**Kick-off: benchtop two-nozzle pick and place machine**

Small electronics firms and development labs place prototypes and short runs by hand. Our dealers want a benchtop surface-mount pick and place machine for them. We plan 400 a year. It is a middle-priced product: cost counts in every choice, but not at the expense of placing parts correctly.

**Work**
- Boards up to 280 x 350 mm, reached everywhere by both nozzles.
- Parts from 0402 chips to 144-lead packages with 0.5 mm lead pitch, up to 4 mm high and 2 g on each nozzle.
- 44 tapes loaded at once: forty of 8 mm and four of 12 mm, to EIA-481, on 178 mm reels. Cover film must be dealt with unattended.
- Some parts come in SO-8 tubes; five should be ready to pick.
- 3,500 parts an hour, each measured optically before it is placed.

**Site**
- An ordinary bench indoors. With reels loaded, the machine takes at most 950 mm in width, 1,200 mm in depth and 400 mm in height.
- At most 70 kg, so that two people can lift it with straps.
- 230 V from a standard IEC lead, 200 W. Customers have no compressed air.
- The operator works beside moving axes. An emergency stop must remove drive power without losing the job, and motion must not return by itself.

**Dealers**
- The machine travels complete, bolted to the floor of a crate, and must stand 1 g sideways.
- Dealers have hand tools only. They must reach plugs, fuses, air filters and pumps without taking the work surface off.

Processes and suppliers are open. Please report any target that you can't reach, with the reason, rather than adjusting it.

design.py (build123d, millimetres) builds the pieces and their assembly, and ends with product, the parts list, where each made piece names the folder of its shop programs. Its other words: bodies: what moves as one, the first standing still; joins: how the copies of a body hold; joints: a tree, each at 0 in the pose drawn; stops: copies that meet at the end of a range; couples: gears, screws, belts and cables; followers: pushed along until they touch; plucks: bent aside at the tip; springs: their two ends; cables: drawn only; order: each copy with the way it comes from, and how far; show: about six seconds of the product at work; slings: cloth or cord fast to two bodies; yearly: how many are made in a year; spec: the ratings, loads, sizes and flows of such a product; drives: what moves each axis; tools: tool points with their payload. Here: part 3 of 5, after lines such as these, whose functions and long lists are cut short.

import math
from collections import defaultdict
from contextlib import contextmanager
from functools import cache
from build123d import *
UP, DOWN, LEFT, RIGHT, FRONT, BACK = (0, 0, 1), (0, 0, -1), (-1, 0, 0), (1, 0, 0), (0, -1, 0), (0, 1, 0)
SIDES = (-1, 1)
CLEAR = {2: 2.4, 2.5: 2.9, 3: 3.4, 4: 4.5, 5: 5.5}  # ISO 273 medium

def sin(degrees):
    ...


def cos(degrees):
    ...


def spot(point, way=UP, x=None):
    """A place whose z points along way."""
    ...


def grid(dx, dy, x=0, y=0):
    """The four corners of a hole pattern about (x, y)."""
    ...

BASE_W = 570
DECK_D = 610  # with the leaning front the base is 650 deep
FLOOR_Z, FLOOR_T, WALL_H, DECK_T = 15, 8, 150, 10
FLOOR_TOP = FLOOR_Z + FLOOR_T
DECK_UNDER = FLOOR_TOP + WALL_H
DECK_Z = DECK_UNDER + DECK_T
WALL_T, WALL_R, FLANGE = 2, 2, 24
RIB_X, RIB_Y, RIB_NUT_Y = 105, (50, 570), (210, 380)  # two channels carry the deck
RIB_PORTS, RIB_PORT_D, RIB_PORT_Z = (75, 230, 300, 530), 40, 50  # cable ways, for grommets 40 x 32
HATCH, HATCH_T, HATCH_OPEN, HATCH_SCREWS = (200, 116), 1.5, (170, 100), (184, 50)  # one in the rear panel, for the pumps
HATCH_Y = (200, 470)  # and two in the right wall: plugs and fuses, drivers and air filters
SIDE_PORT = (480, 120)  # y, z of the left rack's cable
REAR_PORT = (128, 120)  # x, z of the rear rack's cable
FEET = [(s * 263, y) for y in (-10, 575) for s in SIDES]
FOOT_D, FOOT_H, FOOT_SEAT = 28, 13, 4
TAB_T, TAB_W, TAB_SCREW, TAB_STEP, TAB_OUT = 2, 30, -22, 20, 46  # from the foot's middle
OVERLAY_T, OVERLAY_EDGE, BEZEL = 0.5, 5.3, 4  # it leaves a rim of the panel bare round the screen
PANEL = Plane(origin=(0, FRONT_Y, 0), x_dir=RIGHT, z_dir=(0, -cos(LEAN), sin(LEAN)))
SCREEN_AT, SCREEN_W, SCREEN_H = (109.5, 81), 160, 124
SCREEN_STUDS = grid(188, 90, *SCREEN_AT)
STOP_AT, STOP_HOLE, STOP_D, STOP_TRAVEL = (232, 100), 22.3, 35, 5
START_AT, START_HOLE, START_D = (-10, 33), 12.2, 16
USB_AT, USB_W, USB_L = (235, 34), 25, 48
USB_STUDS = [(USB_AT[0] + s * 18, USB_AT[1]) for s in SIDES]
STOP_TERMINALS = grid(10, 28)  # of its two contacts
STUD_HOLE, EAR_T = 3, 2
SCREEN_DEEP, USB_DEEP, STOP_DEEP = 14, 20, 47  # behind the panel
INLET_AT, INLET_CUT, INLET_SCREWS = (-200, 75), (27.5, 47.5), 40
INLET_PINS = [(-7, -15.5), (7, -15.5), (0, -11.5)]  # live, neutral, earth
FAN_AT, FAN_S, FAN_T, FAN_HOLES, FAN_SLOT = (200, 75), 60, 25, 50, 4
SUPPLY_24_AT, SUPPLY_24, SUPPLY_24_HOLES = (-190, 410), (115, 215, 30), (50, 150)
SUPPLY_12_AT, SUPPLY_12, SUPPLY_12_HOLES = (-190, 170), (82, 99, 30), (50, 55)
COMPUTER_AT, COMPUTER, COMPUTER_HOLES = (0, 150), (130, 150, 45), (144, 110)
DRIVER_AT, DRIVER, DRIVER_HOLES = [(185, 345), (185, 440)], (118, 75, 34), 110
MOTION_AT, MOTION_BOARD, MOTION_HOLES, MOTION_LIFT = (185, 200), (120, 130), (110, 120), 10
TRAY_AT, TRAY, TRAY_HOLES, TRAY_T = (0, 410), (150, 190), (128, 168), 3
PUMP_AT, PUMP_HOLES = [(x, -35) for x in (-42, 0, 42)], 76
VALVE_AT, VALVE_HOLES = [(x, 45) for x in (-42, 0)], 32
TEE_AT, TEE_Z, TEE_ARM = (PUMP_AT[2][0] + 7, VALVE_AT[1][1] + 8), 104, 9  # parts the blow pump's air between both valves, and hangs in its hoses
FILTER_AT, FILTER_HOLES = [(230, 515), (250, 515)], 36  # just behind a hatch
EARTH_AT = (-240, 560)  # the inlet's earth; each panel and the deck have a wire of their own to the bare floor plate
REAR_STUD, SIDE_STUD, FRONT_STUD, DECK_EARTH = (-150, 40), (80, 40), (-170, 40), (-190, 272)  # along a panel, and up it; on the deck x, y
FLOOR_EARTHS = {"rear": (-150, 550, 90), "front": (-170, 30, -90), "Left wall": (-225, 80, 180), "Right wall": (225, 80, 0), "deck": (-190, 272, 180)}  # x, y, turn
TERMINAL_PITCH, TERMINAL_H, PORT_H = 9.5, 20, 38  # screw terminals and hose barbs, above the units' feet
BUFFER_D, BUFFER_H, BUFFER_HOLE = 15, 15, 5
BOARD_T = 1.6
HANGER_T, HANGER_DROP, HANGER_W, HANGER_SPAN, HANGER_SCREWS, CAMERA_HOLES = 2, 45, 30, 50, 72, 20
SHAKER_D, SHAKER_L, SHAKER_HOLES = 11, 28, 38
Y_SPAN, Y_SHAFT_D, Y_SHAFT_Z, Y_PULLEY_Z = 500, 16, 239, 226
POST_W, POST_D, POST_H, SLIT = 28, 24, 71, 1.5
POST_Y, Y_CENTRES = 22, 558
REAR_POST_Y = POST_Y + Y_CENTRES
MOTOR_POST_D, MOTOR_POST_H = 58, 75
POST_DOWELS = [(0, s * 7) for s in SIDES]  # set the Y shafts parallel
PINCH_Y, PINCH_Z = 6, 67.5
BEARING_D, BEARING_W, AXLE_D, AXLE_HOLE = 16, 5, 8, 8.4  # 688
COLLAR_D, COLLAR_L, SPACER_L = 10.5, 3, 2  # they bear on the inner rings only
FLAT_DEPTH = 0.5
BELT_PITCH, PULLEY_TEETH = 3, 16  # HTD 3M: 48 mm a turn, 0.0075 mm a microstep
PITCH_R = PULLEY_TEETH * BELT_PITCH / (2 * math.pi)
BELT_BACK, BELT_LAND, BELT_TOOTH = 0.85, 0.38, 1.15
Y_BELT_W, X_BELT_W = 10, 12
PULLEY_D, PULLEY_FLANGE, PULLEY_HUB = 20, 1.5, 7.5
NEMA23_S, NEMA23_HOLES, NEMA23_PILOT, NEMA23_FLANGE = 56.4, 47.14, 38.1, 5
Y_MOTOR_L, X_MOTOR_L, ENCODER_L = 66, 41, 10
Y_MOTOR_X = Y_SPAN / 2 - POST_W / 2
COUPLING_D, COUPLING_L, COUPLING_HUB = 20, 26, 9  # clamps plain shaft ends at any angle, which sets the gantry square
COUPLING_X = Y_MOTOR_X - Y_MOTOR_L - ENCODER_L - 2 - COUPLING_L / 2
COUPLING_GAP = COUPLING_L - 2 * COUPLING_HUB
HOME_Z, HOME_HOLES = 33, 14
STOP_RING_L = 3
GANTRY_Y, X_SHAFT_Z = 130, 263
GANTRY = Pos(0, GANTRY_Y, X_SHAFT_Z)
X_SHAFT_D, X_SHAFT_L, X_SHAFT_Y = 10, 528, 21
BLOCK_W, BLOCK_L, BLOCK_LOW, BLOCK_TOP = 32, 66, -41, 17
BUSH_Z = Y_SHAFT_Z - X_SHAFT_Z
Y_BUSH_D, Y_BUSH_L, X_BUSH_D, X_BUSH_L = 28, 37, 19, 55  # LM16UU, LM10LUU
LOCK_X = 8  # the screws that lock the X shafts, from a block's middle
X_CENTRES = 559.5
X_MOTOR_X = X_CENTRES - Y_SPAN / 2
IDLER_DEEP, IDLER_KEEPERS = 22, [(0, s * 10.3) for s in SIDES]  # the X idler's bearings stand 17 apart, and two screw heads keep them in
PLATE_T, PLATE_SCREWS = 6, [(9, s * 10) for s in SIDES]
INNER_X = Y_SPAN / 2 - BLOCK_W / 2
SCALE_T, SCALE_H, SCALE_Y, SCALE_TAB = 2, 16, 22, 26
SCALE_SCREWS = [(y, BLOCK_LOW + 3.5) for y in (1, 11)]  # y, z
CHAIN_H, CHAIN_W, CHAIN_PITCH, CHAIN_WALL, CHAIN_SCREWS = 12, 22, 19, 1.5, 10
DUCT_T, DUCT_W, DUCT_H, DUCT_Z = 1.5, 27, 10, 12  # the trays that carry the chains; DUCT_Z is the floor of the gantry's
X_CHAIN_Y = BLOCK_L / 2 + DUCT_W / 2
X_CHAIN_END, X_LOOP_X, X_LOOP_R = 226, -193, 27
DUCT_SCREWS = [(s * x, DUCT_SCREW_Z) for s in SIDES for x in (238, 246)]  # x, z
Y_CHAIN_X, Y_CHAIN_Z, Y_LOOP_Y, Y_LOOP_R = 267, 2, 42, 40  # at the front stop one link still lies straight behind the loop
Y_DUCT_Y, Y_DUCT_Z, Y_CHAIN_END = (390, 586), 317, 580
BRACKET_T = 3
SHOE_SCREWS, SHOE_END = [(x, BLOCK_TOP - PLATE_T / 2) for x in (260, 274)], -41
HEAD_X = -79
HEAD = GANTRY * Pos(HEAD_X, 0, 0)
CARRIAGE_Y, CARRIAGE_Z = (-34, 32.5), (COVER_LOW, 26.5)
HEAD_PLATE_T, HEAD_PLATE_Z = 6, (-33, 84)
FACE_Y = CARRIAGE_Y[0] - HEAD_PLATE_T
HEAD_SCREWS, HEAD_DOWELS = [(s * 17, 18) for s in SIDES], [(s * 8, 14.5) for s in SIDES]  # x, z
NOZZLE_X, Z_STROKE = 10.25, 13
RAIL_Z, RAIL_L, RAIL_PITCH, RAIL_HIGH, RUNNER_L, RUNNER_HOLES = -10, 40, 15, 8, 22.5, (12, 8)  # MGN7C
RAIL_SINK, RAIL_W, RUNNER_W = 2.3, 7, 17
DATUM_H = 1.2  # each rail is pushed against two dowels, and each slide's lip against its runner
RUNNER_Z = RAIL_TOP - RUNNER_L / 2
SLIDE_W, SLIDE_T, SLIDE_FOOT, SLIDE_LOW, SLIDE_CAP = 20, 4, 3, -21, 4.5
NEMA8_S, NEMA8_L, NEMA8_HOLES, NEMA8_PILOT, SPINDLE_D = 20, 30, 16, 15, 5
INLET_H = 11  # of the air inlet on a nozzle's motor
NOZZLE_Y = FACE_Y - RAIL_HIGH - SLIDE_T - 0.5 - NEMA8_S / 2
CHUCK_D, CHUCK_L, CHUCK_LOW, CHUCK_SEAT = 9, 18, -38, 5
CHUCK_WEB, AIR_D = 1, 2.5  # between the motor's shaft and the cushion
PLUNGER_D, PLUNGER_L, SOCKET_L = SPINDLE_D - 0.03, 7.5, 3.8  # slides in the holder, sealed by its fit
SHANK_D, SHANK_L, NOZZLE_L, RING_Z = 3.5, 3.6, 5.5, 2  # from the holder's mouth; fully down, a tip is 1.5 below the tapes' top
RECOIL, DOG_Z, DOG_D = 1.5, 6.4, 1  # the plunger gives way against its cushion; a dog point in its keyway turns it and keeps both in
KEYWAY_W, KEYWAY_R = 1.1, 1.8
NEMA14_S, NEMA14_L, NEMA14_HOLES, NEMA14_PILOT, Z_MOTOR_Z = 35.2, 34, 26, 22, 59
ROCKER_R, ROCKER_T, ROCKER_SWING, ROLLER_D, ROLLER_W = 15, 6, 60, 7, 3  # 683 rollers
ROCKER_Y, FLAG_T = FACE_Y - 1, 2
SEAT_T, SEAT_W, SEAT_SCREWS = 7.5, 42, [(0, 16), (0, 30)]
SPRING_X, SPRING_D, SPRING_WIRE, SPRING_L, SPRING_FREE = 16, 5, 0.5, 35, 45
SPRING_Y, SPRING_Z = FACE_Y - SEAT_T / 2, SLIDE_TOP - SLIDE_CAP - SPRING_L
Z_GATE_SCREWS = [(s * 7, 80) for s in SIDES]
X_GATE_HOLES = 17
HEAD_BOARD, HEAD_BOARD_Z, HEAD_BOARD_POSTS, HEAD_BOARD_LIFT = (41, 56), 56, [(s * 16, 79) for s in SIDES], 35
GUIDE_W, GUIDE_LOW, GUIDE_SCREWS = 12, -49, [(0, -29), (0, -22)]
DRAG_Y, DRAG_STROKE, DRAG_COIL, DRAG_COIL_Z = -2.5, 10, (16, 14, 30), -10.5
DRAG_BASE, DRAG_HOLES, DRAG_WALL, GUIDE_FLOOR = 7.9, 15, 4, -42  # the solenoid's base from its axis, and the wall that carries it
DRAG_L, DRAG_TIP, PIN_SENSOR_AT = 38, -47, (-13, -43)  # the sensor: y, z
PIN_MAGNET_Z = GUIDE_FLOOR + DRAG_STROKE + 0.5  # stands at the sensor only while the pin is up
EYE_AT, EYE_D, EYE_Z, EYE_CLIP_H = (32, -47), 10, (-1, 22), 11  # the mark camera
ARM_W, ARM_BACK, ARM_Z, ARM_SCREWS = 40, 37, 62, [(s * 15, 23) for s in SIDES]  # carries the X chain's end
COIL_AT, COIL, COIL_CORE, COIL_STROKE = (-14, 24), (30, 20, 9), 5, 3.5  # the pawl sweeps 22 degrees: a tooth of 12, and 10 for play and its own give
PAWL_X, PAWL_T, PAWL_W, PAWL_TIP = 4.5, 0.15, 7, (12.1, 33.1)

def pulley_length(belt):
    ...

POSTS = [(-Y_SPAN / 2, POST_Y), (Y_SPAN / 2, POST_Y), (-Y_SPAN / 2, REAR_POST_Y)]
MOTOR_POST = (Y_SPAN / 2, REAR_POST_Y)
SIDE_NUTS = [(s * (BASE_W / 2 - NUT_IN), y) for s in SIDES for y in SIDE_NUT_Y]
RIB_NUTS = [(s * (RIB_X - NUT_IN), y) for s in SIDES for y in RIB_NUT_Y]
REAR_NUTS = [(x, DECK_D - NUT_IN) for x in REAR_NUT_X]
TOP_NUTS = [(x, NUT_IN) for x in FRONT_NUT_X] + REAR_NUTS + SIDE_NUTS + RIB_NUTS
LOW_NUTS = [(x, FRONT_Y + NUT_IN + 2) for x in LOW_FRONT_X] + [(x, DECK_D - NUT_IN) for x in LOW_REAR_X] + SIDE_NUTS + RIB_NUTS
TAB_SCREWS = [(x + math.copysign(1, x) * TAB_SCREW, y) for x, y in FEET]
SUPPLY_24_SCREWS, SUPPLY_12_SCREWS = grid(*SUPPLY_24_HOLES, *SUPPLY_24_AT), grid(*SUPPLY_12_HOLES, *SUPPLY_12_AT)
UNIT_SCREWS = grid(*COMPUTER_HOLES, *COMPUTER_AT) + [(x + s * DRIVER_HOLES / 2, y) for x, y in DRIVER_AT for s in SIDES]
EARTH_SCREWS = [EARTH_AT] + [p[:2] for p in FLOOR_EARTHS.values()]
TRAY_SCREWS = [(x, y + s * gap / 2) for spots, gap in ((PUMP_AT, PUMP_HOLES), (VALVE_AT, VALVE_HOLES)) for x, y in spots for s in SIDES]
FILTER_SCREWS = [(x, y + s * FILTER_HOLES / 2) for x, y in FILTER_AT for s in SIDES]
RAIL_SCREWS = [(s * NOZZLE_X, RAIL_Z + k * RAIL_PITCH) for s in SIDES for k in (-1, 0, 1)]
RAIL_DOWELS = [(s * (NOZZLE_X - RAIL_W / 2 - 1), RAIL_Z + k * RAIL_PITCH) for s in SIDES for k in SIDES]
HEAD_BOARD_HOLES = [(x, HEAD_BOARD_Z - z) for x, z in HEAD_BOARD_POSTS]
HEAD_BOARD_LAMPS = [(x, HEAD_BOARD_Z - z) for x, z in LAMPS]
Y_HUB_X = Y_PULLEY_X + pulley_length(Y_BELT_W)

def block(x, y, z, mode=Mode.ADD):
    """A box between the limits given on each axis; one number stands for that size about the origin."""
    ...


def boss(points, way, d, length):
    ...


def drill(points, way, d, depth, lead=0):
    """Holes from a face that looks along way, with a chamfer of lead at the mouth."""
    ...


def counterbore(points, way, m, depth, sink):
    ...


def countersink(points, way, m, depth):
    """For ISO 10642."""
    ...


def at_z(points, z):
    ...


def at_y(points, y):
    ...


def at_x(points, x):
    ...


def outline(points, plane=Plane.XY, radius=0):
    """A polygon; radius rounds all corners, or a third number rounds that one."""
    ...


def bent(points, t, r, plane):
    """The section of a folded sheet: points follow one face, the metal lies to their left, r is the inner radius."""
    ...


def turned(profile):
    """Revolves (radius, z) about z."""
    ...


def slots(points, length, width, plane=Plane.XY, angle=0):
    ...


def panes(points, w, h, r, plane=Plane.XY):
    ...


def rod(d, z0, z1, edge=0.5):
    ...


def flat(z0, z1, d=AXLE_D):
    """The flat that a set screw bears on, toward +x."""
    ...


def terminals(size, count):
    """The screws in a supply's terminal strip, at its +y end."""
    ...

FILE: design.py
def supply(size, holes, m, count):
    with BuildPart() as unit:
        w, length, high = size
        block(w, length, (0, high))
        block(w, (length / 2 - 17, length), (TERMINAL_H - 8, high), Mode.SUBTRACT)
        block(TERMINAL_PITCH * count, (length / 2 - 14, length / 2 - 2), (0, TERMINAL_H - 2))
        boss(terminals(size, count), DOWN, 6.5, 2)
        cover = TERMINAL_PITCH * count / 2 + 1  # clipped over the strip; the wires leave at its end
        extrude(bent([(-cover, TERMINAL_H - 8), (-cover, TERMINAL_H + 4), (cover, TERMINAL_H + 4), (cover, TERMINAL_H - 8)], 1, 1, Plane.XZ.offset(-length / 2)), 17)
        extrude(slots([(x, -8) for x in range(-30, 31, 10)], length - 40, 4, Plane.XY.offset(high), 90), -1, mode=Mode.SUBTRACT)
        drill(at_z(grid(*holes), 0), DOWN, m, 5)
    return unit.part


def make_motor_supply():
    return supply(SUPPLY_24, SUPPLY_24_HOLES, 4, 9)


def make_computer_supply():
    return supply(SUPPLY_12, SUPPLY_12_HOLES, 3, 5)


def make_computer():
    with BuildPart() as unit:
        w, length, high = COMPUTER
        block(w, length, (0, high))
        block(COMPUTER_HOLES[0] + 12, length, (0, EAR_T))
        for x in range(-54, 55, 12):
            block((x - 4, x + 4), length, (high - 8, high), Mode.SUBTRACT)
        drill(at_z(grid(*COMPUTER_HOLES), 0), DOWN, CLEAR[4], EAR_T)
    return unit.part


def make_motor_driver():
    with BuildPart() as unit:
        length, w, high = DRIVER
        block(length, w, (0, 4))
        block(length - 20, (12 - w / 2, w / 2), (0, high))
        block(length - 28, (-w / 2, 0), (0, TERMINAL_H))
        extrude(slots([(s * (DRIVER_HOLES / 2 + 3), 0) for s in SIDES], 6 + CLEAR[4], CLEAR[4]), 4, mode=Mode.SUBTRACT)
    return unit.part


def footed(w, holes):
    extrude(panes([(0, 0)], w, holes + 8, 2), EAR_T)
    drill([(0, s * holes / 2, 0) for s in SIDES], DOWN, CLEAR[3], EAR_T)


def make_pump():
    with BuildPart() as pump:
        footed(30, PUMP_HOLES)
        block(30, (8, 32), (0, PORT_H - 6))
        boss([(0, 8, 16)], FRONT, 27, 40)
        boss([(s * 7, 20, PORT_H) for s in SIDES], DOWN, 2.5, 6)
    return pump.part


def make_valve():
    with BuildPart() as valve:
        footed(15, VALVE_HOLES)
        block(15, 24, (0, PORT_H - 6))
        boss([(0, y, PORT_H) for y in (-8, 0, 8)], DOWN, 2.5, 6)
    return valve.part


def make_hose_tee():
    with BuildPart() as tee:
        ways = (FRONT, BACK, LEFT)
        block(4, 4, 4)
        for way in ways:
            boss([(0, 0, 0)], way, 2.5, TEE_ARM)
        for way in ways:
            drill([Vector(way) * TEE_ARM], way, 1.5, TEE_ARM + 1)
    return tee.part


def make_air_filter():
    with BuildPart() as bowl:
        footed(12, FILTER_HOLES)
        extrude(slots([(0, 0)], 26, 12, angle=90), PORT_H - 6)
        boss([(0, s * 7, PORT_H) for s in SIDES], DOWN, 2.5, 6)
    return bowl.part


def make_shaker():
    """Its foot lies on z = 0, and its weight turns about x, so that it shakes along the tubes."""
    with BuildPart() as motor:
        extrude(panes([(0, 0)], SHAKER_HOLES + 8, SHAKER_D, 2), EAR_T)
        block(SHAKER_L, SHAKER_D / 2, (0, SHAKER_D / 2))
        boss([(-SHAKER_L / 2, 0, EAR_T + SHAKER_D / 2)], RIGHT, SHAKER_D, SHAKER_L)
        drill([(s * SHAKER_HOLES / 2, 0, 0) for s in SIDES], DOWN, CLEAR[3], EAR_T)
    return motor.part


def make_earth_lug():
    with BuildPart() as lug:
        boss([(0, 0, 0)], UP, 8, 1)
        block((0, 16), 4, (0, 1))
        boss([(8, 0, 2.5)], RIGHT, 4, 8)
        drill([(0, 0, 0)], DOWN, 4.3, 1)
    return lug.part


def make_mains_inlet():  # IEC 60320 C14
    with BuildPart() as inlet:
        extrude(panes([(0, 0)], 31, 51.5, 2), 3)
        extrude(slots([(0, 0)], 50, 12), 3)
        extrude(panes([(0, 0)], INLET_CUT[0] - 0.4, INLET_CUT[1] - 0.4, 1.5), -24)
        extrude(outline([(-12.2, -21.5), (12.2, -21.5), (12.2, -10), (7.7, -5.5), (-7.7, -5.5), (-12.2, -10)], Plane.XY.offset(3)), -18, mode=Mode.SUBTRACT)
        for x, y in INLET_PINS:
            block((x - 1, x + 1), (y - 2, y + 2), (-32, -1))
        block(22, (-3, 3.5), (3, 3.8))  # fuse drawer
        extrude(outline([(7.5, 3), (20.5, 3), (20.5, 6.5), (14, 5), (7.5, 4.5)], Plane.YZ), 9.5, both=True)  # rocker
        countersink([(s * INLET_SCREWS / 2, 0, 3) for s in SIDES], UP, 3, 3)
    return inlet.part


def make_fan():
    with BuildPart() as fan:
        extrude(panes([(0, 0)], FAN_S, FAN_S, 4), FAN_T)
        drill([(0, 0, 0)], DOWN, FAN_S - 3, FAN_T)
        drill(at_z(grid(FAN_HOLES, FAN_HOLES), 0), DOWN, 4.3, FAN_T)
        block(FAN_S, 3, (0, 3))
        boss([(0, 0, 0)], UP, 31, FAN_T - 3)
        with Locations(*[Rot(0, 0, 360 / 7 * k) * Pos(20, 0, 13) * Rot(45, 0, 0) for k in range(7)]):
            Box(13, 17, 1)
    return fan.part


def make_touch_screen():
    with BuildPart() as screen:
        extrude(panes([(0, 0)], SCREEN_W - 0.4, SCREEN_H - 0.4, 3.8, Plane.XY.offset(OVERLAY_T)), -WALL_T - OVERLAY_T)
        block(SCREEN_W + 16, SCREEN_H + 12, (-WALL_T, -SCREEN_DEEP))
        block(SCREEN_W + 38, 102, (-WALL_T, -WALL_T - EAR_T))
        drill([(x - SCREEN_AT[0], y - SCREEN_AT[1], 0) for x, y in SCREEN_STUDS], UP, CLEAR[3], SCREEN_DEEP)
    return screen.part


def make_usb_insert():
    with BuildPart() as insert:
        extrude(slots([(0, 0)], USB_L, USB_W, Plane.XY.offset(1), 90), -USB_DEEP - 1)
        extrude(slots([(0, 0)], 45, 9, Plane.XY.offset(-WALL_T)), -EAR_T)
        drill([(x - USB_AT[0], 0, 0) for x, _ in USB_STUDS], UP, CLEAR[3], USB_DEEP)
        for s in SIDES:  # USB type A
            block(12.6, (s * 7, s * 12.2), (-9, 1), Mode.SUBTRACT)
            block(11, (s * 9.6 + 0.2, s * 9.6 + 2), (-9, 0))
    return insert.part


def make_stop_body():
    with BuildPart() as body:
        turned([(0, -13), (11, -13), (11, 0), (14.75, 0), (14.75, 11, 1.2), (9.1, 11), (9.1, 0), (0, 0)])
    return body.part


def make_stop_head():
    with BuildPart() as head:
        turned([(0, STOP_TRAVEL), (9, STOP_TRAVEL), (9, 18), (STOP_D / 2, 18, 1.5), (STOP_D / 2, 32, 7), (0, 32)])
        with BuildSketch(Plane.XY.offset(32)):  # show the way to twist
            for a in (0, 120, 240):
                SlotArc(CenterArc((0, 0), 8, a, 80), 1.5)
        extrude(amount=-0.7, mode=Mode.SUBTRACT)
    return head.part


def make_stop_contacts():
    with BuildPart() as contacts:
        block(29.5, 29.5, (-19, -13))
        block(20, 38, (-STOP_DEEP + 2, -19))
        boss(at_z(STOP_TERMINALS, -STOP_DEEP), UP, 5.5, 2)
    return contacts.part


def make_start_button():
    with BuildPart() as button:
        turned([(0, -18), (5.3, -18), (5.3, -12), (6, -12), (6, 0), (START_D / 2, 0), (START_D / 2, 1.5), (6, 1.5), (6, 3, 1.2), (0, 3)])
        block(5, 2.8, (-23, -18))
    return button.part


def make_part_camera():
    with BuildPart() as camera:
        extrude(panes([(0, 0)], 28, 28, 2), 20)
        turned([(0, 20), (7, 20), (7, 37), (5.5, 37), (5.5, 35), (0, 36)])
        drill([(0, s * CAMERA_HOLES / 2, 0) for s in SIDES], DOWN, 3, 5)
    return camera.part


# ================================================================ bought drive parts
def stepper(side, length, pilot, shaft, corner):
    """A motor's case behind its flange on z = 0."""
    with BuildSketch() as caps:
        Rectangle(side, side)
        chamfer(caps.vertices(), corner)
    extrude(caps.sketch, -length)
    for turn in range(0, 360, 90):  # the laminations lie a little deeper than the end caps
        with Locations(Rot(0, 0, turn) * Pos(side / 2, 0, -length / 2)):
            Box(0.6, side, 0.6 * length, mode=Mode.SUBTRACT)
    boss([(0, 0, 0)], UP, pilot, 1.5)
    drill([(0, 0, 1.5)], UP, shaft + 0.1, length + 1.5)


def nema23(length):
    with BuildPart() as case:
        stepper(NEMA23_S, length + ENCODER_L, NEMA23_PILOT, AXLE_D, 2)
        corners = grid(NEMA23_HOLES + 6, NEMA23_HOLES + 6)
        extrude(panes(corners, 15, 15, 4.4, Plane.XY.offset(-NEMA23_FLANGE)), -length - ENCODER_L, mode=Mode.SUBTRACT)
        drill(at_z(grid(NEMA23_HOLES, NEMA23_HOLES), 0), UP, CLEAR[4], NEMA23_FLANGE)
        boss([(0, NEMA23_S / 2 - 1, -length)], BACK, 9, 3)
    return case.part


def make_y_motor():
    return nema23(Y_MOTOR_L)


def make_x_motor():
    return nema23(X_MOTOR_L)


def motor_shaft(d, z0, z1, flats):
    with BuildPart() as shaft:
        rod(d, z0, z1, 0.4)
        for ends in flats:
            flat(*ends, d)
    return shaft.part


def make_y_motor_shaft():
    """The long version: its front end reaches through the post."""
    rear, front = COUPLING_X + COUPLING_GAP / 2 - Y_MOTOR_X, Y_HUB_X - Y_MOTOR_X
    return motor_shaft(AXLE_D, rear, front, [(front - PULLEY_HUB, front)])


def make_coupling():
    """Two slit hubs, each with its pinch screw, and the bellows between them."""
    with BuildPart() as coupling:
        r, half, gap = COUPLING_D / 2, COUPLING_L / 2, COUPLING_GAP / 2
        folds = [(r - 2.5 + 2 * (k % 2), gap * (k / 4 - 1)) for k in range(9)]
        turned([(AXLE_D / 2, -half), (r, -half), (r, -gap), *folds, (r, gap), (r, half), (AXLE_D / 2, half), (AXLE_D / 2, gap), (r - 3, gap), (r - 3, -gap), (AXLE_D / 2, -gap)])
        for s in SIDES:
            block(1, (0, r), (s * (gap + 2), s * half), Mode.SUBTRACT)
            drill([(r, r - 3.5, s * (half - 3.5))], RIGHT, 5, r - 4)
            boss([(-3, r - 3.5, s * (half - 3.5))], RIGHT, 2.5, 7)
            boss([(4, r - 3.5, s * (half - 3.5))], RIGHT, 4.5, 2.5)
    return coupling.part


def make_x_motor_shaft():
    hub = PLATE_T + SPACER_L
    return motor_shaft(AXLE_D, -X_MOTOR_L, hub + pulley_length(X_BELT_W), [(hub, hub + pulley_length(X_BELT_W))])


def make_z_motor():
    with BuildPart() as case:
        stepper(NEMA14_S, NEMA14_L, NEMA14_PILOT, 5, 3)
        drill(at_z(grid(NEMA14_HOLES, NEMA14_HOLES), 0), UP, 3, 4)
    return case.part


def make_z_motor_shaft():
    return motor_shaft(5, 2 - NEMA14_L, 14, [(4, 14)])

def make_turn_motor():
    """A cap on the rear end seals round the hollow shaft and takes the hose."""
    with BuildPart() as case:
        stepper(NEMA8_S, NEMA8_L, NEMA8_PILOT, SPINDLE_D, 1)
        drill(at_z(grid(NEMA8_HOLES, NEMA8_HOLES), 0), UP, 2, 3)
        turned([(0.75, -NEMA8_L), (5, -NEMA8_L), (5, -NEMA8_L - 6), (1.25, -NEMA8_L - 6), (1.25, -NEMA8_L - INLET_H), (0.75, -NEMA8_L - INLET_H)])
    return case.part


def make_turn_shaft():
    with BuildPart() as shaft:
        tip = SLIDE_LOW + SLIDE_FOOT - CHUCK_LOW - CHUCK_L + CHUCK_SEAT
        rod(SPINDLE_D, 0.1 - NEMA8_L, tip, 0.3)
        drill([(0, 0, tip)], UP, AIR_D, tip + NEMA8_L)
    return shaft.part


def pulley(belt):
    """The hub's end lies on z = 0, and its set screw on +x."""
    with BuildPart() as wheel:
        r, face = PITCH_R - BELT_LAND, PULLEY_HUB + belt + 1
        turned([(AXLE_D / 2, 0), (PULLEY_D / 2 - 0.6, 0), (PULLEY_D / 2, 0.6), (PULLEY_D / 2, PULLEY_HUB), (r, PULLEY_HUB), (r, face),
                (PULLEY_D / 2, face + 0.5), (PULLEY_D / 2, face + PULLEY_FLANGE), (AXLE_D / 2, face + PULLEY_FLANGE)])
        grooves = [((r - 0.3) * cos(360 / PULLEY_TEETH * k), (r - 0.3) * sin(360 / PULLEY_TEETH * k), face) for k in range(PULLEY_TEETH)]
        drill(grooves, UP, 2, belt + 1)
        drill([(PULLEY_D / 2, 0, PULLEY_HUB / 2)], RIGHT, 4, PULLEY_D / 2)
    return wheel.part


def make_y_pulley():
    return pulley(Y_BELT_W)


def make_x_pulley():
    return pulley(X_BELT_W)


def timing_belt(centres, width):
    """Round two pulleys on x; the teeth that lie in a pulley's grooves, and the gap between the belt's ends, are left out."""
    with BuildPart() as belt:
        root, tip = PITCH_R - BELT_LAND, PITCH_R - BELT_LAND - BELT_TOOTH
        flanks = [(BELT_PITCH * (k + 0.5) + dx, y) for k in range(3, int(centres / BELT_PITCH) - 3) for dx, y in ((-0.9, root), (-0.4, tip), (0.4, tip), (0.9, root))]
        with BuildSketch():
            with Locations((centres / 2, 0)):
                SlotCenterToCenter(centres, 2 * (PITCH_R + BELT_BACK))
            with BuildSketch(mode=Mode.SUBTRACT):
                with BuildLine():
                    for s in SIDES:
                        Polyline((0, s * root), *[(x, s * y) for x, y in flanks], (centres, s * root))
                    ThreePointArc((0, root), (-root, 0), (0, -root))
                    ThreePointArc((centres, root), (centres + root, 0), (centres, -root))
                make_face()
        extrude(amount=width)
    return belt.part


def make_y_belt():
    return timing_belt(Y_CENTRES, Y_BELT_W)


def make_x_belt():
    return timing_belt(X_CENTRES, X_BELT_W)


def linear_bush(shaft, d, length):
    """Its wiper seats in the end on z = length."""
    with BuildPart() as bush:
        rod(d, 0, length)
        drill([(0, 0, 0)], DOWN, shaft + 0.05, length)
        drill([(0, 0, length)], UP, d - 4, 1.5)
    return bush.part


def make_y_bush():
    return linear_bush(Y_SHAFT_D, Y_BUSH_D, Y_BUSH_L)


def make_x_bush():
    return linear_bush(X_SHAFT_D, X_BUSH_D, X_BUSH_L)


def rail_section(play):
    half = [(3.5 + play, 0), (3.5 + play, 2.8), (2.9 + play, 3.4), (3.5 + play, 4), (3.5 + play, 4.8 + play)]
    return outline(half + [(-x, z) for x, z in half[::-1]], Plane.XZ)


def make_z_rail():
    with BuildPart() as rail:
        extrude(rail_section(0), RAIL_L / 2, both=True)
        counterbore([(0, k * RAIL_PITCH, 4.8) for k in (-1, 0, 1)], UP, 2, 4.8, RAIL_SINK)
    return rail.part


def make_z_runner():
    with BuildPart() as runner:
        block(RUNNER_W, RUNNER_L, (1.5, RAIL_HIGH))
        extrude(rail_section(0.04), RUNNER_L, both=True, mode=Mode.SUBTRACT)
        drill(at_z(grid(*RUNNER_HOLES), RAIL_HIGH), UP, 2, 2.6)
    return runner.part


def make_drag_coil():
    with BuildPart() as coil:
        w, deep, high = DRAG_COIL
        block(w, (DRAG_BASE - deep, DRAG_BASE), high)
        drill([(0, 0, high / 2)], UP, 5.6, high - 1.5)
        drill([(0, 0, high / 2)], UP, 2.2, high)
        drill([(0, DRAG_BASE, s * DRAG_HOLES / 2) for s in SIDES], BACK, 3, 2)
    return coil.part


def make_drag_plunger():
    """The drag pin takes the place of its push pin."""
    with BuildPart() as plunger:
        clip = DRAG_COIL[2] / 2 + 5 + DRAG_STROKE
        low, seat = 1.5 - DRAG_COIL[2] / 2 + DRAG_STROKE, DRAG_TIP + DRAG_L - DRAG_COIL_Z
        turned([(1.02, low), (2.75, low), (2.75, clip), (4, clip), (4, clip + 1), (2.75, clip + 1), (2.75, clip + 6), (0, clip + 6), (0, seat), (1.02, seat)])
    return plunger.part


def make_peel_coil():
    with BuildPart() as coil:
        block(*COIL)
        drill([(COIL[0] / 2, 0, 0)], RIGHT, COIL_CORE + 0.1, COIL[0])
    return coil.part


def make_peel_plunger():
    with BuildPart() as plunger:
        tail, nose = -COIL[0] / 2 - COIL_STROKE, PAWL_X - COIL_AT[0]
        boss([(tail, 0, 0)], RIGHT, COIL_CORE, nose - tail)
        boss([(tail, 0, 0)], LEFT, COIL_CORE + 2, 1)
        drill([(nose, 0, 0)], RIGHT, 2, 5)
    return plunger.part


def chain_pins(upper, loop, radius, lower):
    """The pins of a cable chain: along a run, round a half circle that bulges toward -x, and along a second run."""
    def run(a, b):
        n = max(1, round(math.dist(a, b) / CHAIN_PITCH))
        return [(a[0] + (b[0] - a[0]) * k / n, a[1] + (b[1] - a[1]) * (3 - 2 * k / n) * (k / n) ** 2) for k in range(n)]
    n = round(math.pi * radius / CHAIN_PITCH)
    bend = [(loop[0] - radius * sin(180 * k / n), loop[1] + radius * cos(180 * k / n)) for k in range(n + 1)]
    return [upper] + run((upper[0] - CHAIN_PITCH, upper[1]), bend[0]) + bend[:-1] + run(bend[-1], lower) + [lower]


def cable_chain(pins):
    """Lies in the xz plane. Each end link is open on top, and has two holes in its floor."""
    with BuildPart() as chain:
        links = [(Vector(a), Vector(b)) for a, b in zip(pins, pins[1:])]
        frames = [Location((a + b) / 2, math.degrees(math.atan2((b - a).Y, (b - a).X))) for a, b in links]
        with BuildSketch(Plane.XZ) as cheek:
            with Locations(*frames):
                SlotCenterToCenter(CHAIN_PITCH - 3, CHAIN_H - 0.4)
            with Locations(*frames):
                Circle(1.8, mode=Mode.SUBTRACT)
        with BuildSketch(Plane.XZ) as bars:
            with Locations(*[frame * Pos(0, s * (CHAIN_H - CHAIN_WALL) / 2) for frame in frames[1:-1] for s in SIDES]):
                Rectangle(CHAIN_PITCH / 2, CHAIN_WALL)
            with Locations(*[(x - CHAIN_PITCH / 2 + 1, z - (CHAIN_H - CHAIN_WALL) / 2) for x, z in (pins[0], pins[-1])]):
                Rectangle(CHAIN_PITCH - 6, CHAIN_WALL)
        for s in SIDES:
            extrude(Pos(0, s * CHAIN_W / 2, 0) * cheek.sketch, s * CHAIN_WALL)
        extrude(bars.sketch, CHAIN_W / 2, both=True)
        drill([(x - 7, s * CHAIN_SCREWS / 2, z) for x, z in (pins[0], pins[-1]) for s in SIDES], UP, CLEAR[3], CHAIN_H / 2)
    return chain.part


X_PINS = chain_pins((HEAD_X, ARM_Z + CHAIN_H / 2), (X_LOOP_X, DUCT_Z + CHAIN_H / 2 + X_LOOP_R), X_LOOP_R, (X_CHAIN_END, DUCT_Z + CHAIN_H / 2))
Y_PINS = chain_pins((Y_CHAIN_END, Y_DUCT_Z + CHAIN_H / 2), (Y_LOOP_Y, X_SHAFT_Z + Y_CHAIN_Z + Y_LOOP_R), Y_LOOP_R, (GANTRY_Y + SHOE_END, X_SHAFT_Z + Y_CHAIN_Z))


def make_x_chain():
    return cable_chain(X_PINS)


def make_y_chain():
    return cable_chain(Y_PINS)


# ================================================================ bought sensors and lamps
def make_home_sensor():
    with BuildPart() as sensor:
        block(HOME_HOLES + 8, 9, (0, 5))
        block(7.5, 9, (0, 22))
        drill([(s * HOME_HOLES / 2, 0, 0) for s in SIDES], DOWN, CLEAR[3], 5)
    return sensor.part


def make_x_gate():
    with BuildPart() as gate:
        block(6, X_GATE_HOLES + 5, (0, 2))
        block(6, 12, (0, 13))
        block(6, 5, (5, 13), Mode.SUBTRACT)
        drill([(0, s * X_GATE_HOLES / 2, 0) for s in SIDES], DOWN, CLEAR[2], 2)
    return gate.part


def make_z_gate():
    with BuildPart() as gate:
        block(20, 6, (0, 2))
        block(5, (-9.5, 3), (0, 11))
        block(5, (-9.5, -3), (4.2, 7.8), Mode.SUBTRACT)
        drill([(x, 0, 0) for x, _ in Z_GATE_SCREWS], DOWN, CLEAR[2], 2)
    return gate.part


def make_pin_sensor():
    with BuildPart() as sensor:
        extrude(panes([(5, 5.5)], 18, 21, 1), 3)
        drill([(0, 0, 0)], DOWN, CLEAR[2], 3)
    return sensor.part


def make_mark_camera():
    with BuildPart() as camera:
        low, top = EYE_Z
        turned([(0, low + 0.5), (3.5, low + 1), (3.5, low), (EYE_D / 2 - 0.02, low), (EYE_D / 2 - 0.02, top, 2), (0, top)])
    return camera.part


def make_lamp():
    with BuildPart() as lamp:
        turned([(0, 0), (1.9, 0), (1.9, 1), (1.5, 1), (1.5, 5.16, 1.4), (0, 5.16)])
        for s in SIDES:
            block((s * 1.02, s * 1.52), 0.5, (-4, 0))
    return lamp.part


# ================================================================ where each copy stands, in the order of assembly
# Set screws, dog screws, the tensioners' screws and those on rocker, plungers, pumps and shaker get medium threadlocker, which is not listed as a join
# Inner rings are listed as pressed: the idlers' axles are k5, drawn at nominal size; on cross and motor shaft they are a push fit, held by spacer and pulley
# Dowels are m6 in H7 holes, drawn at nominal size
# The open belts are led round their pulleys, and the chains are clipped shut over their cables
# The X shafts' set screws are tightened once the posts stand on their dowels, and the coupling with the gantry on both front stops
# Leads from deck and racks pass their sleeves with the plugs on, and are plugged in through the hatches, which go on last
AT, BODIES, JOINS, ORDER = defaultdict(list), defaultdict(list, frame=[]), [], []
BENCHES = [ORDER]
ORIGIN = Location()


def point(frame, p):
    return [round(v, 4) for v in (frame * Pos(*p)).position]


def heading(frame, way):
    return point(Location((0, 0, 0), frame.orientation), way)


def lay(name, places, body="frame"):
    """Gives a piece more copies, and returns their names."""
    first = len(AT[name])
    AT[name] += places if isinstance(places, list) else [places]
    copies = [f"{name}-{k + 1}" for k in range(first, len(AT[name]))]
    BODIES[body] += copies
    return copies


def put(copies, way=UP, travel=60):
    BENCHES[-1].append({"put": copies, "from": list(way), "travel": travel})
    return copies


def fit(name, places, way=UP, travel=60, body="frame"):
    return put(lay(name, places, body), way, travel)


def fasten(name, frame, points, way=UP, body="frame", travel=30):
    """Screws, nuts and pins that come along their own axis."""
    return fit(name, [frame * spot(p, way) for p in points], heading(frame, way), travel, body)


def join(copies, others, how):
    JOINS.extend([a, b, how] for a, b in zip(copies, others if len(others) > 1 else others * len(copies)))


@contextmanager
def aside(name):
    """What is fitted in this block is built as a group, and put in later as "@name"."""
    BENCHES.append([])
    yield
    ORDER.append({"group": name, "steps": BENCHES.pop()})


def clinch(panel, top, low):
    join(fasten("Clinch nut", ORIGIN, at_z(top, DECK_UNDER - WALL_T), DOWN, travel=5), panel, "press")
    join(fasten("Clinch nut", ORIGIN, at_z(low, FLOOR_TOP + WALL_T), UP, travel=5), panel, "press")


def hatch_nuts(panel, hatches):
    for hatch in hatches:
        join(fasten("Clinch nut", hatch, at_z(grid(*HATCH_SCREWS), -WALL_T), DOWN, travel=5), panel, "press")


def bond(panel, place):
    """A panel's own earth: a flush-head stud, a ring terminal and a nut."""
    join(fit("Earth stud", place * Pos(0, 0, -WALL_T), heading(place, DOWN), 20), panel, "press")
    fit("Earth lug", place, heading(place, UP))
    fasten("Nut M4", place, [(0, 0, 1)])


def bearing(place, way, seat, body, how="press"):
    """A 688 whose outer ring sits in seat, which belongs to body[0]; its inner ring turns with body[1]."""
    outer, inner = lay("Bearing outer ring", place, body[0]), lay("Bearing inner ring", place, body[1])
    put(outer + inner, way, 55)
    join(outer, seat, how)
    return inner


def lock_pulley(name, place, way, body):
    fit(name, place, way, 40, body)
    fasten("Set screw M4x6", place, [(AXLE_D / 2 - FLAT_DEPTH + 6, 0, PULLEY_HUB / 2)], RIGHT, body, 10)


# ---------------------------------------------------------------- base
FLOOR = Pos(0, 0, FLOOR_TOP)
FASCIA = FLOOR * PANEL.location
REAR = Pos(0, DECK_D, FLOOR_TOP)
PUMPS = Pos(*TRAY_AT, FLOOR_TOP + BUFFER_H + TRAY_T)
TEE = Pos(*TRAY_AT, TEE_Z) * Pos(*TEE_AT)
MOTION = Pos(*MOTION_AT, FLOOR_TOP + MOTION_LIFT)
INLET = REAR * spot((INLET_AT[0], 0, INLET_AT[1]), BACK, LEFT)
BONDS = {"rear": REAR * spot((REAR_STUD[0], -WALL_T, REAR_STUD[1]), FRONT, DOWN), "front": FASCIA * spot((*FRONT_STUD, -WALL_T), DOWN, FRONT),
         **{name: FLOOR * spot((s * (BASE_W / 2 - WALL_T), *SIDE_STUD), (-s, 0, 0), DOWN) for s, name in zip(SIDES, ("Left wall", "Right wall"))},
         "deck": spot((*DECK_EARTH, DECK_UNDER), DOWN, LEFT)}
FLOOR_LUGS = {name: FLOOR * Pos(x, y) * Rot(0, 0, turn) for name, (x, y, turn) in FLOOR_EARTHS.items()}
HATCHES = [REAR * spot((0, 0, WALL_H / 2), BACK, LEFT)] + [FLOOR * spot((BASE_W / 2, y, WALL_H / 2), RIGHT, BACK) for y in HATCH_Y]
FAN = REAR * spot((FAN_AT[0], -WALL_T, FAN_AT[1]), FRONT, RIGHT)
STOP = FASCIA * Pos(*STOP_AT, OVERLAY_T)
START = FASCIA * Pos(*START_AT, OVERLAY_T)


def fit_floor():
    fit("Floor plate", Pos(0, 0, FLOOR_Z))
    fit("Shipping tab", [Pos(x, y, FLOOR_Z) * Rot(0, 0, 0 if x > 0 else 180) for x, y in FEET], DOWN)
    fasten("Button screw M4x8", ORIGIN, at_z(TAB_SCREWS, FLOOR_Z - TAB_T), DOWN)
    fit("Foot", [Pos(x, y, FOOT_H) for x, y in FEET], DOWN)
    fasten("Cap screw M5x12", ORIGIN, at_z(FEET, FOOT_H - FOOT_SEAT), DOWN)
    fit("Motor supply", FLOOR * Pos(*SUPPLY_24_AT))
    fasten("Button screw M4x12", ORIGIN, at_z(SUPPLY_24_SCREWS, FLOOR_Z), DOWN)
    fit("Computer supply", FLOOR * Pos(*SUPPLY_12_AT))
    fasten("Cap screw M3x12", ORIGIN, at_z(SUPPLY_12_SCREWS, FLOOR_Z), DOWN)
    fit("Computer", FLOOR * Pos(*COMPUTER_AT))
    fasten("Button screw M4x8", FLOOR, at_z(UNIT_SCREWS[:4], EAR_T), travel=60)
    fit("Motor driver", [FLOOR * Pos(*p) for p in DRIVER_AT])
    fasten("Button screw M4x12", FLOOR, at_z(UNIT_SCREWS[4:], 4), travel=60)
    fit("Earth lug", [FLOOR * Pos(*EARTH_AT), *FLOOR_LUGS.values()])
    fasten("Button screw M4x8", FLOOR, at_z(EARTH_SCREWS, 1))
    fasten("Standoff M3x10", FLOOR, at_z(grid(*MOTION_HOLES, *MOTION_AT), 0))
    fit("Motion board", MOTION)
    fasten("Button screw M3x6", MOTION, at_z(grid(*MOTION_HOLES), BOARD_T))
    fasten("Rubber buffer", FLOOR, at_z(grid(*TRAY_HOLES, *TRAY_AT), 0))
    fit("Pump tray", PUMPS * Pos(0, 0, -TRAY_T))
    fasten("Button screw M4x6", PUMPS, at_z(grid(*TRAY_HOLES), 0))
    for name, spots in (("Pump", PUMP_AT), ("Valve", VALVE_AT)):
        fit(name, [PUMPS * Pos(*p) for p in spots])
    fasten("Cap screw M3x6", PUMPS, at_z(TRAY_SCREWS, EAR_T), travel=60)
    fit("Hose tee", TEE)
    fit("Air filter", [FLOOR * Pos(*p) for p in FILTER_AT])
    fasten("Cap screw M3x8", FLOOR, at_z(FILTER_SCREWS, EAR_T), travel=60)


def fit_walls():
    outward, inward = heading(FASCIA, UP), heading(FASCIA, DOWN)
    with aside("front"):
        panel = fit("Front panel", FLOOR)
        clinch(panel, TOP_NUTS[:4], LOW_NUTS[:4])
        join(fit("Stud", [FASCIA * spot((*p, 0), DOWN) for p in SCREEN_STUDS + USB_STUDS], outward, 20), panel, "press")
        bond(panel, BONDS["front"])
        join(fit("Overlay", FASCIA, outward), panel, "glue")
        fit("Touch screen", FASCIA * Pos(*SCREEN_AT), inward)
        fit("USB insert", FASCIA * Pos(*USB_AT), inward)
        fasten("Nut M3", FASCIA, at_z(SCREEN_STUDS + USB_STUDS, -WALL_T - EAR_T), DOWN)
        put(lay("Stop body", STOP) + lay("Stop head", STOP, "stop button"), outward)
        fasten("Stop nut", FASCIA, [(*STOP_AT, -WALL_T)], DOWN)
        fit("Stop contacts", STOP, inward)
        fit("Start button", START, outward)
        fasten("Start nut", FASCIA, [(*START_AT, -WALL_T)], DOWN)
    with aside("rear"):
        panel = fit("Rear panel", REAR)
        clinch(panel, REAR_NUTS, LOW_NUTS[4:8])
        hatch_nuts(panel, HATCHES[:1])
        bond(panel, BONDS["rear"])
        fit("Mains inlet", INLET, BACK)
        fasten("Countersunk screw M3x10", INLET, [(s * INLET_SCREWS / 2, 0, 3) for s in SIDES])
        fasten("Nut M3", INLET, [(s * INLET_SCREWS / 2, 0, -WALL_T) for s in SIDES], DOWN, travel=40)
        fit("Fan", FAN, FRONT)
        fasten("Button screw M4x35", FAN, at_z(grid(FAN_HOLES, FAN_HOLES), -WALL_T), DOWN, travel=40)
        fasten("Nut M4", FAN, at_z(grid(FAN_HOLES, FAN_HOLES), FAN_T))
        join(fasten("Grommet", REAR, at_y([REAR_PORT], 0), BACK), panel, "snap")
    for s, name in zip(SIDES, ("Left wall", "Right wall")):
        with aside(name):
            place = FLOOR * Pos(s * BASE_W / 2, 0, 0)
            wall = fit(name, place)
            clinch(wall, *[[p for p in SIDE_NUTS if p[0] * s > 0]] * 2)
            bond(wall, BONDS[name])
            if s < 0:
                join(fasten("Grommet", place, at_x([SIDE_PORT], 0), LEFT), wall, "snap")
            else:
                hatch_nuts(wall, HATCHES[1:])
        with aside(f"stiffener {s:+}"):
            rib = fit("Stiffener", FLOOR * Pos(s * RIB_X, 0, WALL_H / 2) * Rot(0, 90 + 90 * s, 0) * Pos(0, 0, -WALL_H / 2))
            clinch(rib, *[[p for p in RIB_NUTS if p[0] * s > 0]] * 2)
            join(fasten("Large grommet", FLOOR, [(s * RIB_X, y, z) for y in RIB_PORTS for z in (RIB_PORT_Z, WALL_H - RIB_PORT_Z)], (s, 0, 0)), rib, "snap")
    for group in ("stiffener -1", "stiffener +1", "Left wall", "Right wall"):
        put(["@" + group], UP, 200)
    put(["@front"], FRONT, 100)
    put(["@rear"], BACK, 100)
    fasten("Button screw M4x12", ORIGIN, at_z(LOW_NUTS, FLOOR_Z), DOWN)


def fit_hatches():
    for hatch in HATCHES:
        fit("Hatch", hatch, heading(hatch, UP), 8)
        fasten("Button screw M4x8", hatch, at_z(grid(*HATCH_SCREWS), HATCH_T), travel=10)


# ---------------------------------------------------------------- head
NOZZLES = {"left": HEAD * Pos(-NOZZLE_X, NOZZLE_Y, 0), "right": HEAD * Pos(NOZZLE_X, NOZZLE_Y, 0)}
TIPS = {"left": "Chip nozzle", "right": "IC nozzle"}
ROCKER = HEAD * spot((0, ROCKER_Y, Z_MOTOR_Z), FRONT, RIGHT)
DRAG = HEAD * Pos(0, DRAG_Y, DRAG_COIL_Z)
HEAD_BOARD_Y = FACE_Y - HEAD_BOARD_LIFT - BOARD_T
HEAD_PCB = HEAD * spot((0, HEAD_BOARD_Y, HEAD_BOARD_Z), BACK, RIGHT)


def fit_nozzle(s, side):
    axis, slide, spindle, tip = NOZZLES[side], f"{side} slide", f"{side} nozzle", f"{side} tip"
    fit(f"{side.title()} slide", axis, FRONT, 60, slide)
    fasten("Cap screw M2x4", axis, at_y(grid(*RUNNER_HOLES, 0, RUNNER_Z), NEMA8_S / 2 + 2.5), FRONT, slide)
    flange = axis * spot((0, 0, SLIDE_LOW + SLIDE_FOOT), DOWN, RIGHT)
    BENCHES[-1].append({"put": lay("Turn motor", flange, slide) + lay("Turn shaft", flange, spindle), "path": [[0, 0, 12], [0, -60, 0]]})
    fasten("Cap screw M2x5", flange, at_z(grid(NEMA8_HOLES, NEMA8_HOLES), SLIDE_FOOT), UP, slide)
    chuck = axis * Pos(0, 0, CHUCK_LOW) * Rot(0, 0, -90 * s)
    fit("Nozzle holder", chuck, DOWN, 30, spindle)
    fasten("Set screw M2x2", chuck, [(0, SPINDLE_D / 2 + 2, CHUCK_L - CHUCK_SEAT / 2)], BACK, spindle, 10)
    fit("Cushion spring", chuck * Pos(0, 0, PLUNGER_L), DOWN, 20, spindle)
    plunger = fit("Nozzle plunger", chuck, DOWN, 20, tip)
    fasten("Dog screw", chuck, [(0, KEYWAY_R + 3.1, DOG_Z)], BACK, spindle, 10)
    with aside(tip):  # the O-ring turns the nozzle with ten times the torque that the largest package asks
        fit(TIPS[side], chuck, body=tip)
        join(fit("Nozzle ring", chuck * Pos(0, 0, RING_Z), UP, 10, tip), plunger, "press")
    put(["@" + tip], DOWN, 10)


def fit_head():
    with aside("drag pin"):
        fit("Pin guide", HEAD, body="head")
        with aside("drag solenoid"):
            plunger = put(lay("Drag coil", DRAG, "head") + lay("Drag plunger", DRAG, "drag pin"))[1:]
            pin = fit("Drag pin", HEAD * Pos(0, DRAG_Y, DRAG_TIP), DOWN, 40, "drag pin")
            join(plunger + fit("Pin magnet", HEAD * Pos(0, DRAG_Y, PIN_MAGNET_Z), DOWN, 20, "drag pin"), pin, "glue")
        put(["@drag solenoid"], UP, 60)
        fasten("Button screw M3x4", DRAG, [(0, DRAG_BASE + DRAG_WALL - 1.5, s * DRAG_HOLES / 2) for s in SIDES], BACK, "head")
        sensor = HEAD * spot((GUIDE_W / 2, *PIN_SENSOR_AT), RIGHT, BACK)
        fit("Pin sensor", sensor, RIGHT, 30, "head")
        fasten("Cap screw M2x8", sensor, [(0, 0, 3)], UP, "head")
    with aside("head"):
        carriage = fit("Carriage", HEAD, body="head")
        join(fit("X bush", [HEAD * spot((-X_BUSH_L / 2, s * X_SHAFT_Y, 0), RIGHT) for s in SIDES], RIGHT, 60, "head"), carriage, "glue")
        gate = HEAD * spot((0, SCALE_Y, CARRIAGE_Z[0]), DOWN, RIGHT)
        fit("X gate", gate, DOWN, 30, "head")
        fasten("Cap screw M2x6", gate, [(0, s * X_GATE_HOLES / 2, 2) for s in SIDES], UP, "head")
        join(fasten("Dowel 3x12", HEAD, at_y(HEAD_DOWELS, CARRIAGE_Y[0] + 7), FRONT, "head"), carriage, "press")
        plate = fit("Head plate", HEAD * Pos(0, FACE_Y, 0), FRONT, 30, "head")
        join(fasten("Dowel 2x6", HEAD, at_y(RAIL_DOWELS, FACE_Y + 6 - DATUM_H), FRONT, "head"), plate, "press")
        fasten("Cap screw M4x10", HEAD, at_y(HEAD_SCREWS, FACE_Y + 4), FRONT, "head")
        put(["@drag pin"], DOWN, 80)
        fasten("Cap screw M3x10", HEAD, at_y(GUIDE_SCREWS, FACE_Y + 3), FRONT, "head")
        flange = HEAD * spot((0, CARRIAGE_Y[0], Z_MOTOR_Z), FRONT, UP) * Rot(0, 0, 180)
        put(lay("Z motor", flange, "head") + lay("Z motor shaft", flange, "rocker"), BACK, 70)
        fasten("Cap screw M3x6", flange, at_z(grid(NEMA14_HOLES, NEMA14_HOLES), 3), UP, "head")
        with aside("rocker"):
            fit("Rocker", ROCKER, body="rocker")
            # each screw clamps only an inner ring, and the outer ring rolls on the slide; a bearing is drawn as one piece
            fasten("Rocker roller", ROCKER, [(s * ROCKER_R, 0, ROCKER_T + 1) for s in SIDES], UP, "rocker")
            fasten("Cap screw M3x8", ROCKER, [(s * ROCKER_R, 0, ROCKER_T + 1 + ROLLER_W) for s in SIDES], UP, "rocker")
        put(["@rocker"], FRONT, 30)
        fasten("Set screw M3x3", ROCKER, [(0, -5, ROCKER_T / 2)], FRONT, "rocker", 8)
        gate = HEAD * spot((0, FACE_Y, Z_GATE_SCREWS[0][1]), FRONT, RIGHT)
        fit("Z gate", gate, UP, 30, "head")
        fasten("Cap screw M2x6", gate, [(x, 0, 2) for x, _ in Z_GATE_SCREWS], UP, "head")
        rails = [HEAD * spot((s * NOZZLE_X, FACE_Y, RAIL_Z), FRONT, RIGHT) for s in SIDES]
        fit("Z rail", rails, FRONT, 30, "head")
        fasten("Cap screw M2x6", HEAD, at_y(RAIL_SCREWS, FACE_Y - 4.8 + RAIL_SINK), FRONT, "head")
        for rail, side in zip(rails, NOZZLES):
            fit("Z runner", rail * Pos(0, RUNNER_Z - RAIL_Z, 0), DOWN, 60, f"{side} slide")
        with aside("springs"):
            fit("Spring seat", HEAD * Pos(0, FACE_Y, 0), body="head")
            fit("Return spring", [HEAD * Pos(s * SPRING_X, SPRING_Y, SPRING_Z) for s in SIDES], UP, 30, "head")
        put(["@springs"], FRONT, 30)
        fasten("Cap screw M3x10", HEAD, at_y(SEAT_SCREWS, FACE_Y - SEAT_T + 3.2), FRONT, "head")
        for s, side in zip(SIDES, NOZZLES):
            fit_nozzle(s, side)
        clip = HEAD * Pos(*EYE_AT, sum(EYE_Z) / 2)
        fit("Camera clip", clip, RIGHT, 30, "head")
        fasten("Cap screw M3x12", clip, [(-2, FACE_Y + HEAD_PLATE_T / 2 - EYE_AT[1], 0)], RIGHT, "head")
        fit("Mark camera", HEAD * Pos(*EYE_AT, 0), UP, 40, "head")
        fasten("Set screw M3x3", clip, [(0, -EYE_D / 2 - 2.98, 0)], FRONT, "head", 10)
        fasten("Standoff M3x35", HEAD, at_y(HEAD_BOARD_POSTS, FACE_Y), FRONT, "head")
        with aside("head board"):
            board = fit("Head board", HEAD_PCB, body="head")
            join(fit("Lamp", [HEAD_PCB * spot((*p, 0), DOWN, RIGHT) for p in HEAD_BOARD_LAMPS], FRONT, 10, "head"), board, "solder")
        put(["@head board"], FRONT, 30)
        fasten("Button screw M3x6", HEAD_PCB, at_z(HEAD_BOARD_HOLES, 0), DOWN, "head")
        fit("Chain arm", HEAD, UP, 60, "head")
        fasten("Cap screw M3x8", HEAD, at_z(ARM_SCREWS, CARRIAGE_Z[1] + BRACKET_T), UP, "head", 50)


# ---------------------------------------------------------------- gantry and Y axis
X_MOTOR = GANTRY * Pos(X_MOTOR_X, 0, BLOCK_TOP - PLATE_T)
X_PULLEY_Z = BLOCK_TOP + SPACER_L
X_IDLER = GANTRY * Pos(-Y_SPAN / 2, 0, 0)
Y_MOTOR = spot((Y_MOTOR_X, REAR_POST_Y, Y_PULLEY_Z), RIGHT, FRONT)
Y_ROTORS = ["left idler", "right idler", "y rotor", "y rotor"]  # what turns in each post


def end_block(s, name):
    with aside(name):
        place = GANTRY * Pos(s * Y_SPAN / 2, 0, 0)
        end = fit(name, place, body="gantry")
        for way in (FRONT, BACK):
            bush = fasten("Y bush", place, [(0, 0, BUSH_Z)], way, "gantry", 45)
            join(bush, end, "glue")
            fasten("Bush wiper", place, [(0, way[1] * (Y_BUSH_L - 1.5), BUSH_Z)], way, "gantry", 10)
        if s < 0:
            with aside("x idler"):
                low = BLOCK_TOP - IDLER_DEEP
                axle = fit("X axle", X_IDLER * spot((0, 0, low), UP, FRONT), body="x idler")
                rings = bearing(X_IDLER * Pos(0, 0, low), UP, end, ("gantry", "x idler"))
                fit("Idler spacer", X_IDLER * Pos(0, 0, low + BEARING_W), UP, 45, "x idler")
                join(rings + bearing(X_IDLER * Pos(0, 0, BLOCK_TOP - BEARING_W), UP, end, ("gantry", "x idler")), axle, "press")
            put(["@x idler"], UP, 30)
            fasten("Button screw M3x6", X_IDLER, at_z(IDLER_KEEPERS, BLOCK_TOP), UP, "gantry")
            fit("Spacer", X_IDLER * Pos(0, 0, BLOCK_TOP), UP, 40, "x idler")
            lock_pulley("X pulley", X_IDLER * spot((0, 0, X_PULLEY_Z), UP, FRONT), UP, "x idler")


def fit_gantry():
    end_block(-1, "Left block")
    end_block(1, "Right block")
    with aside("gantry"):
        put(["@head"])
        shafts = fit("X shaft", [GANTRY * spot((0, s * X_SHAFT_Y, 0), RIGHT) for s in SIDES], RIGHT, 400, "gantry")
        for s, name in zip(SIDES, ("Left block", "Right block")):
            join(fasten("X stop ring", GANTRY, [(s * (INNER_X - STOP_RING_L), -X_SHAFT_Y, 0)], (s, 0, 0), "gantry", 40), shafts[:1], "press")
            put(["@" + name], (s, 0, 0), 40)
        fit("Scale bar", GANTRY * Pos(0, 0, BLOCK_LOW), DOWN, 40, "gantry")
        for s in SIDES:
            fasten("Cap screw M3x6", GANTRY, at_x(SCALE_SCREWS, s * (INNER_X - SCALE_T)), (-s, 0, 0), "gantry", 10)
        fasten("Set screw M4x16", GANTRY, at_z(grid(Y_SPAN, 2 * X_SHAFT_Y, -LOCK_X), X_SHAFT_D / 2 + 16), UP, "gantry")
        fit("X chain tray", GANTRY * Pos(0, X_CHAIN_Y, DUCT_Z), BACK, 60, "gantry")
        fasten("Button screw M3x6", GANTRY, at_y(DUCT_SCREWS, BLOCK_L / 2 + DUCT_T), BACK, "gantry")


def post_seat(x, y, face):
    """The floor of a bearing's seat in the left (-1) or right (1) face of a post."""
    return spot((x + face * (POST_W / 2 - BEARING_W), y, Y_PULLEY_Z), (face, 0, 0))

def fit_posts():
    """Each post but the motor post gets bearings and the Y shafts are threaded through the gantry, before all go on the deck."""
    for k, (x, y) in enumerate(POSTS + [MOTOR_POST]):
        s, fixed = math.copysign(1, x), ("frame", Y_ROTORS[k])
        with aside(f"post {k + 1}"):
            post = fit("Post" if k < 3 else "Motor post", Pos(x, y, DECK_Z) * Rot(0, 0, 0 if s > 0 else 180))
            join(fasten("Dowel 4x16", Pos(x, y, DECK_Z), at_z(POST_DOWELS, 9), DOWN), post, "press")
            if k < 2:  # the axle stands on its collar while each bearing is pressed on
                with aside(f"y axle {k + 1}"):
                    axle = fit("Y axle", spot((x - s * POST_W / 2, y, Y_PULLEY_Z), (s, 0, 0), FRONT), body=fixed[1])
                    rings = bearing(post_seat(x, y, -s), (s, 0, 0), post, fixed)
                put([f"@y axle {k + 1}"], (-s, 0, 0), 60)
                join(rings + bearing(post_seat(x, y, s), (s, 0, 0), post, fixed), axle, "press")
            elif k == 2:  # its outer bearing follows the cross shaft
                join(bearing(post_seat(x, y, -s), (-s, 0, 0), post, fixed), ["Cross shaft-1"], "press")
    with aside("axes"):
        put(["@gantry"])
        shafts = fit("Y shaft", [spot((s * Y_SPAN / 2, POST_Y + Y_CENTRES / 2, Y_SHAFT_Z), BACK) for s in SIDES], BACK, 200)
        join(fasten("Y stop ring", ORIGIN, [(s * Y_SPAN / 2, POST_Y + POST_D / 2 + STOP_RING_L, Y_SHAFT_Z) for s in SIDES], FRONT, travel=40), shafts, "press")
        join(fasten("Y stop ring", ORIGIN, [(Y_SPAN / 2, REAR_POST_Y - MOTOR_POST_D / 2 - STOP_RING_L, Y_SHAFT_Z)], BACK, travel=60), shafts[1:], "press")
        for k, way in enumerate((FRONT, FRONT, BACK, BACK)):
            put([f"@post {k + 1}"], way, 60)
        join(["Post-1", "Post-2", "Post-3", "Motor post-1"], shafts * 2, "clamp")


def fit_y_motor():
    for s in SIDES:
        pinch = [(x + s * POST_W / 2, y + d * PINCH_Y, DECK_Z + PINCH_Z) for x, y in POSTS + [MOTOR_POST] if x * s > 0 for d in SIDES]
        fasten("Cap screw M3x25", ORIGIN, pinch, (s, 0, 0))
    put(lay("Y motor", Y_MOTOR) + lay("Y motor shaft", Y_MOTOR, "y rotor"), LEFT, 60)
    fasten("Cap screw M4x12", Y_MOTOR, at_z(grid(NEMA23_HOLES, NEMA23_HOLES), -NEMA23_FLANGE), DOWN, travel=90)


def fit_y_drive():
    coupling = spot((COUPLING_X, REAR_POST_Y, Y_PULLEY_Z), LEFT, FRONT)
    hubs = fit("Coupling", coupling, LEFT, 30, "y rotor")
    join(["Y motor shaft-1"] + fit("Cross shaft", coupling * Pos(0, 0, COUPLING_GAP / 2), LEFT, 440, "y rotor"), hubs, "clamp")
    join(bearing(post_seat(*POSTS[2], -1), LEFT, ["Post-3"], ("frame", "y rotor")), ["Cross shaft-1"], "press")
    join(bearing(Y_MOTOR * Pos(0, 0, POST_W - BEARING_W), RIGHT, ["Motor post-1"], ("frame", "y rotor"), "glue"), ["Y motor shaft-1"], "press")
    for (x, y), body in zip(POSTS + [MOTOR_POST], Y_ROTORS):
        s = math.copysign(1, x)
        fasten("Spacer", ORIGIN, [(x + s * POST_W / 2, y, Y_PULLEY_Z)], (s, 0, 0), body)
        lock_pulley("Y pulley", spot((s * Y_HUB_X, y, Y_PULLEY_Z), (-s, 0, 0), FRONT), (s, 0, 0), body)
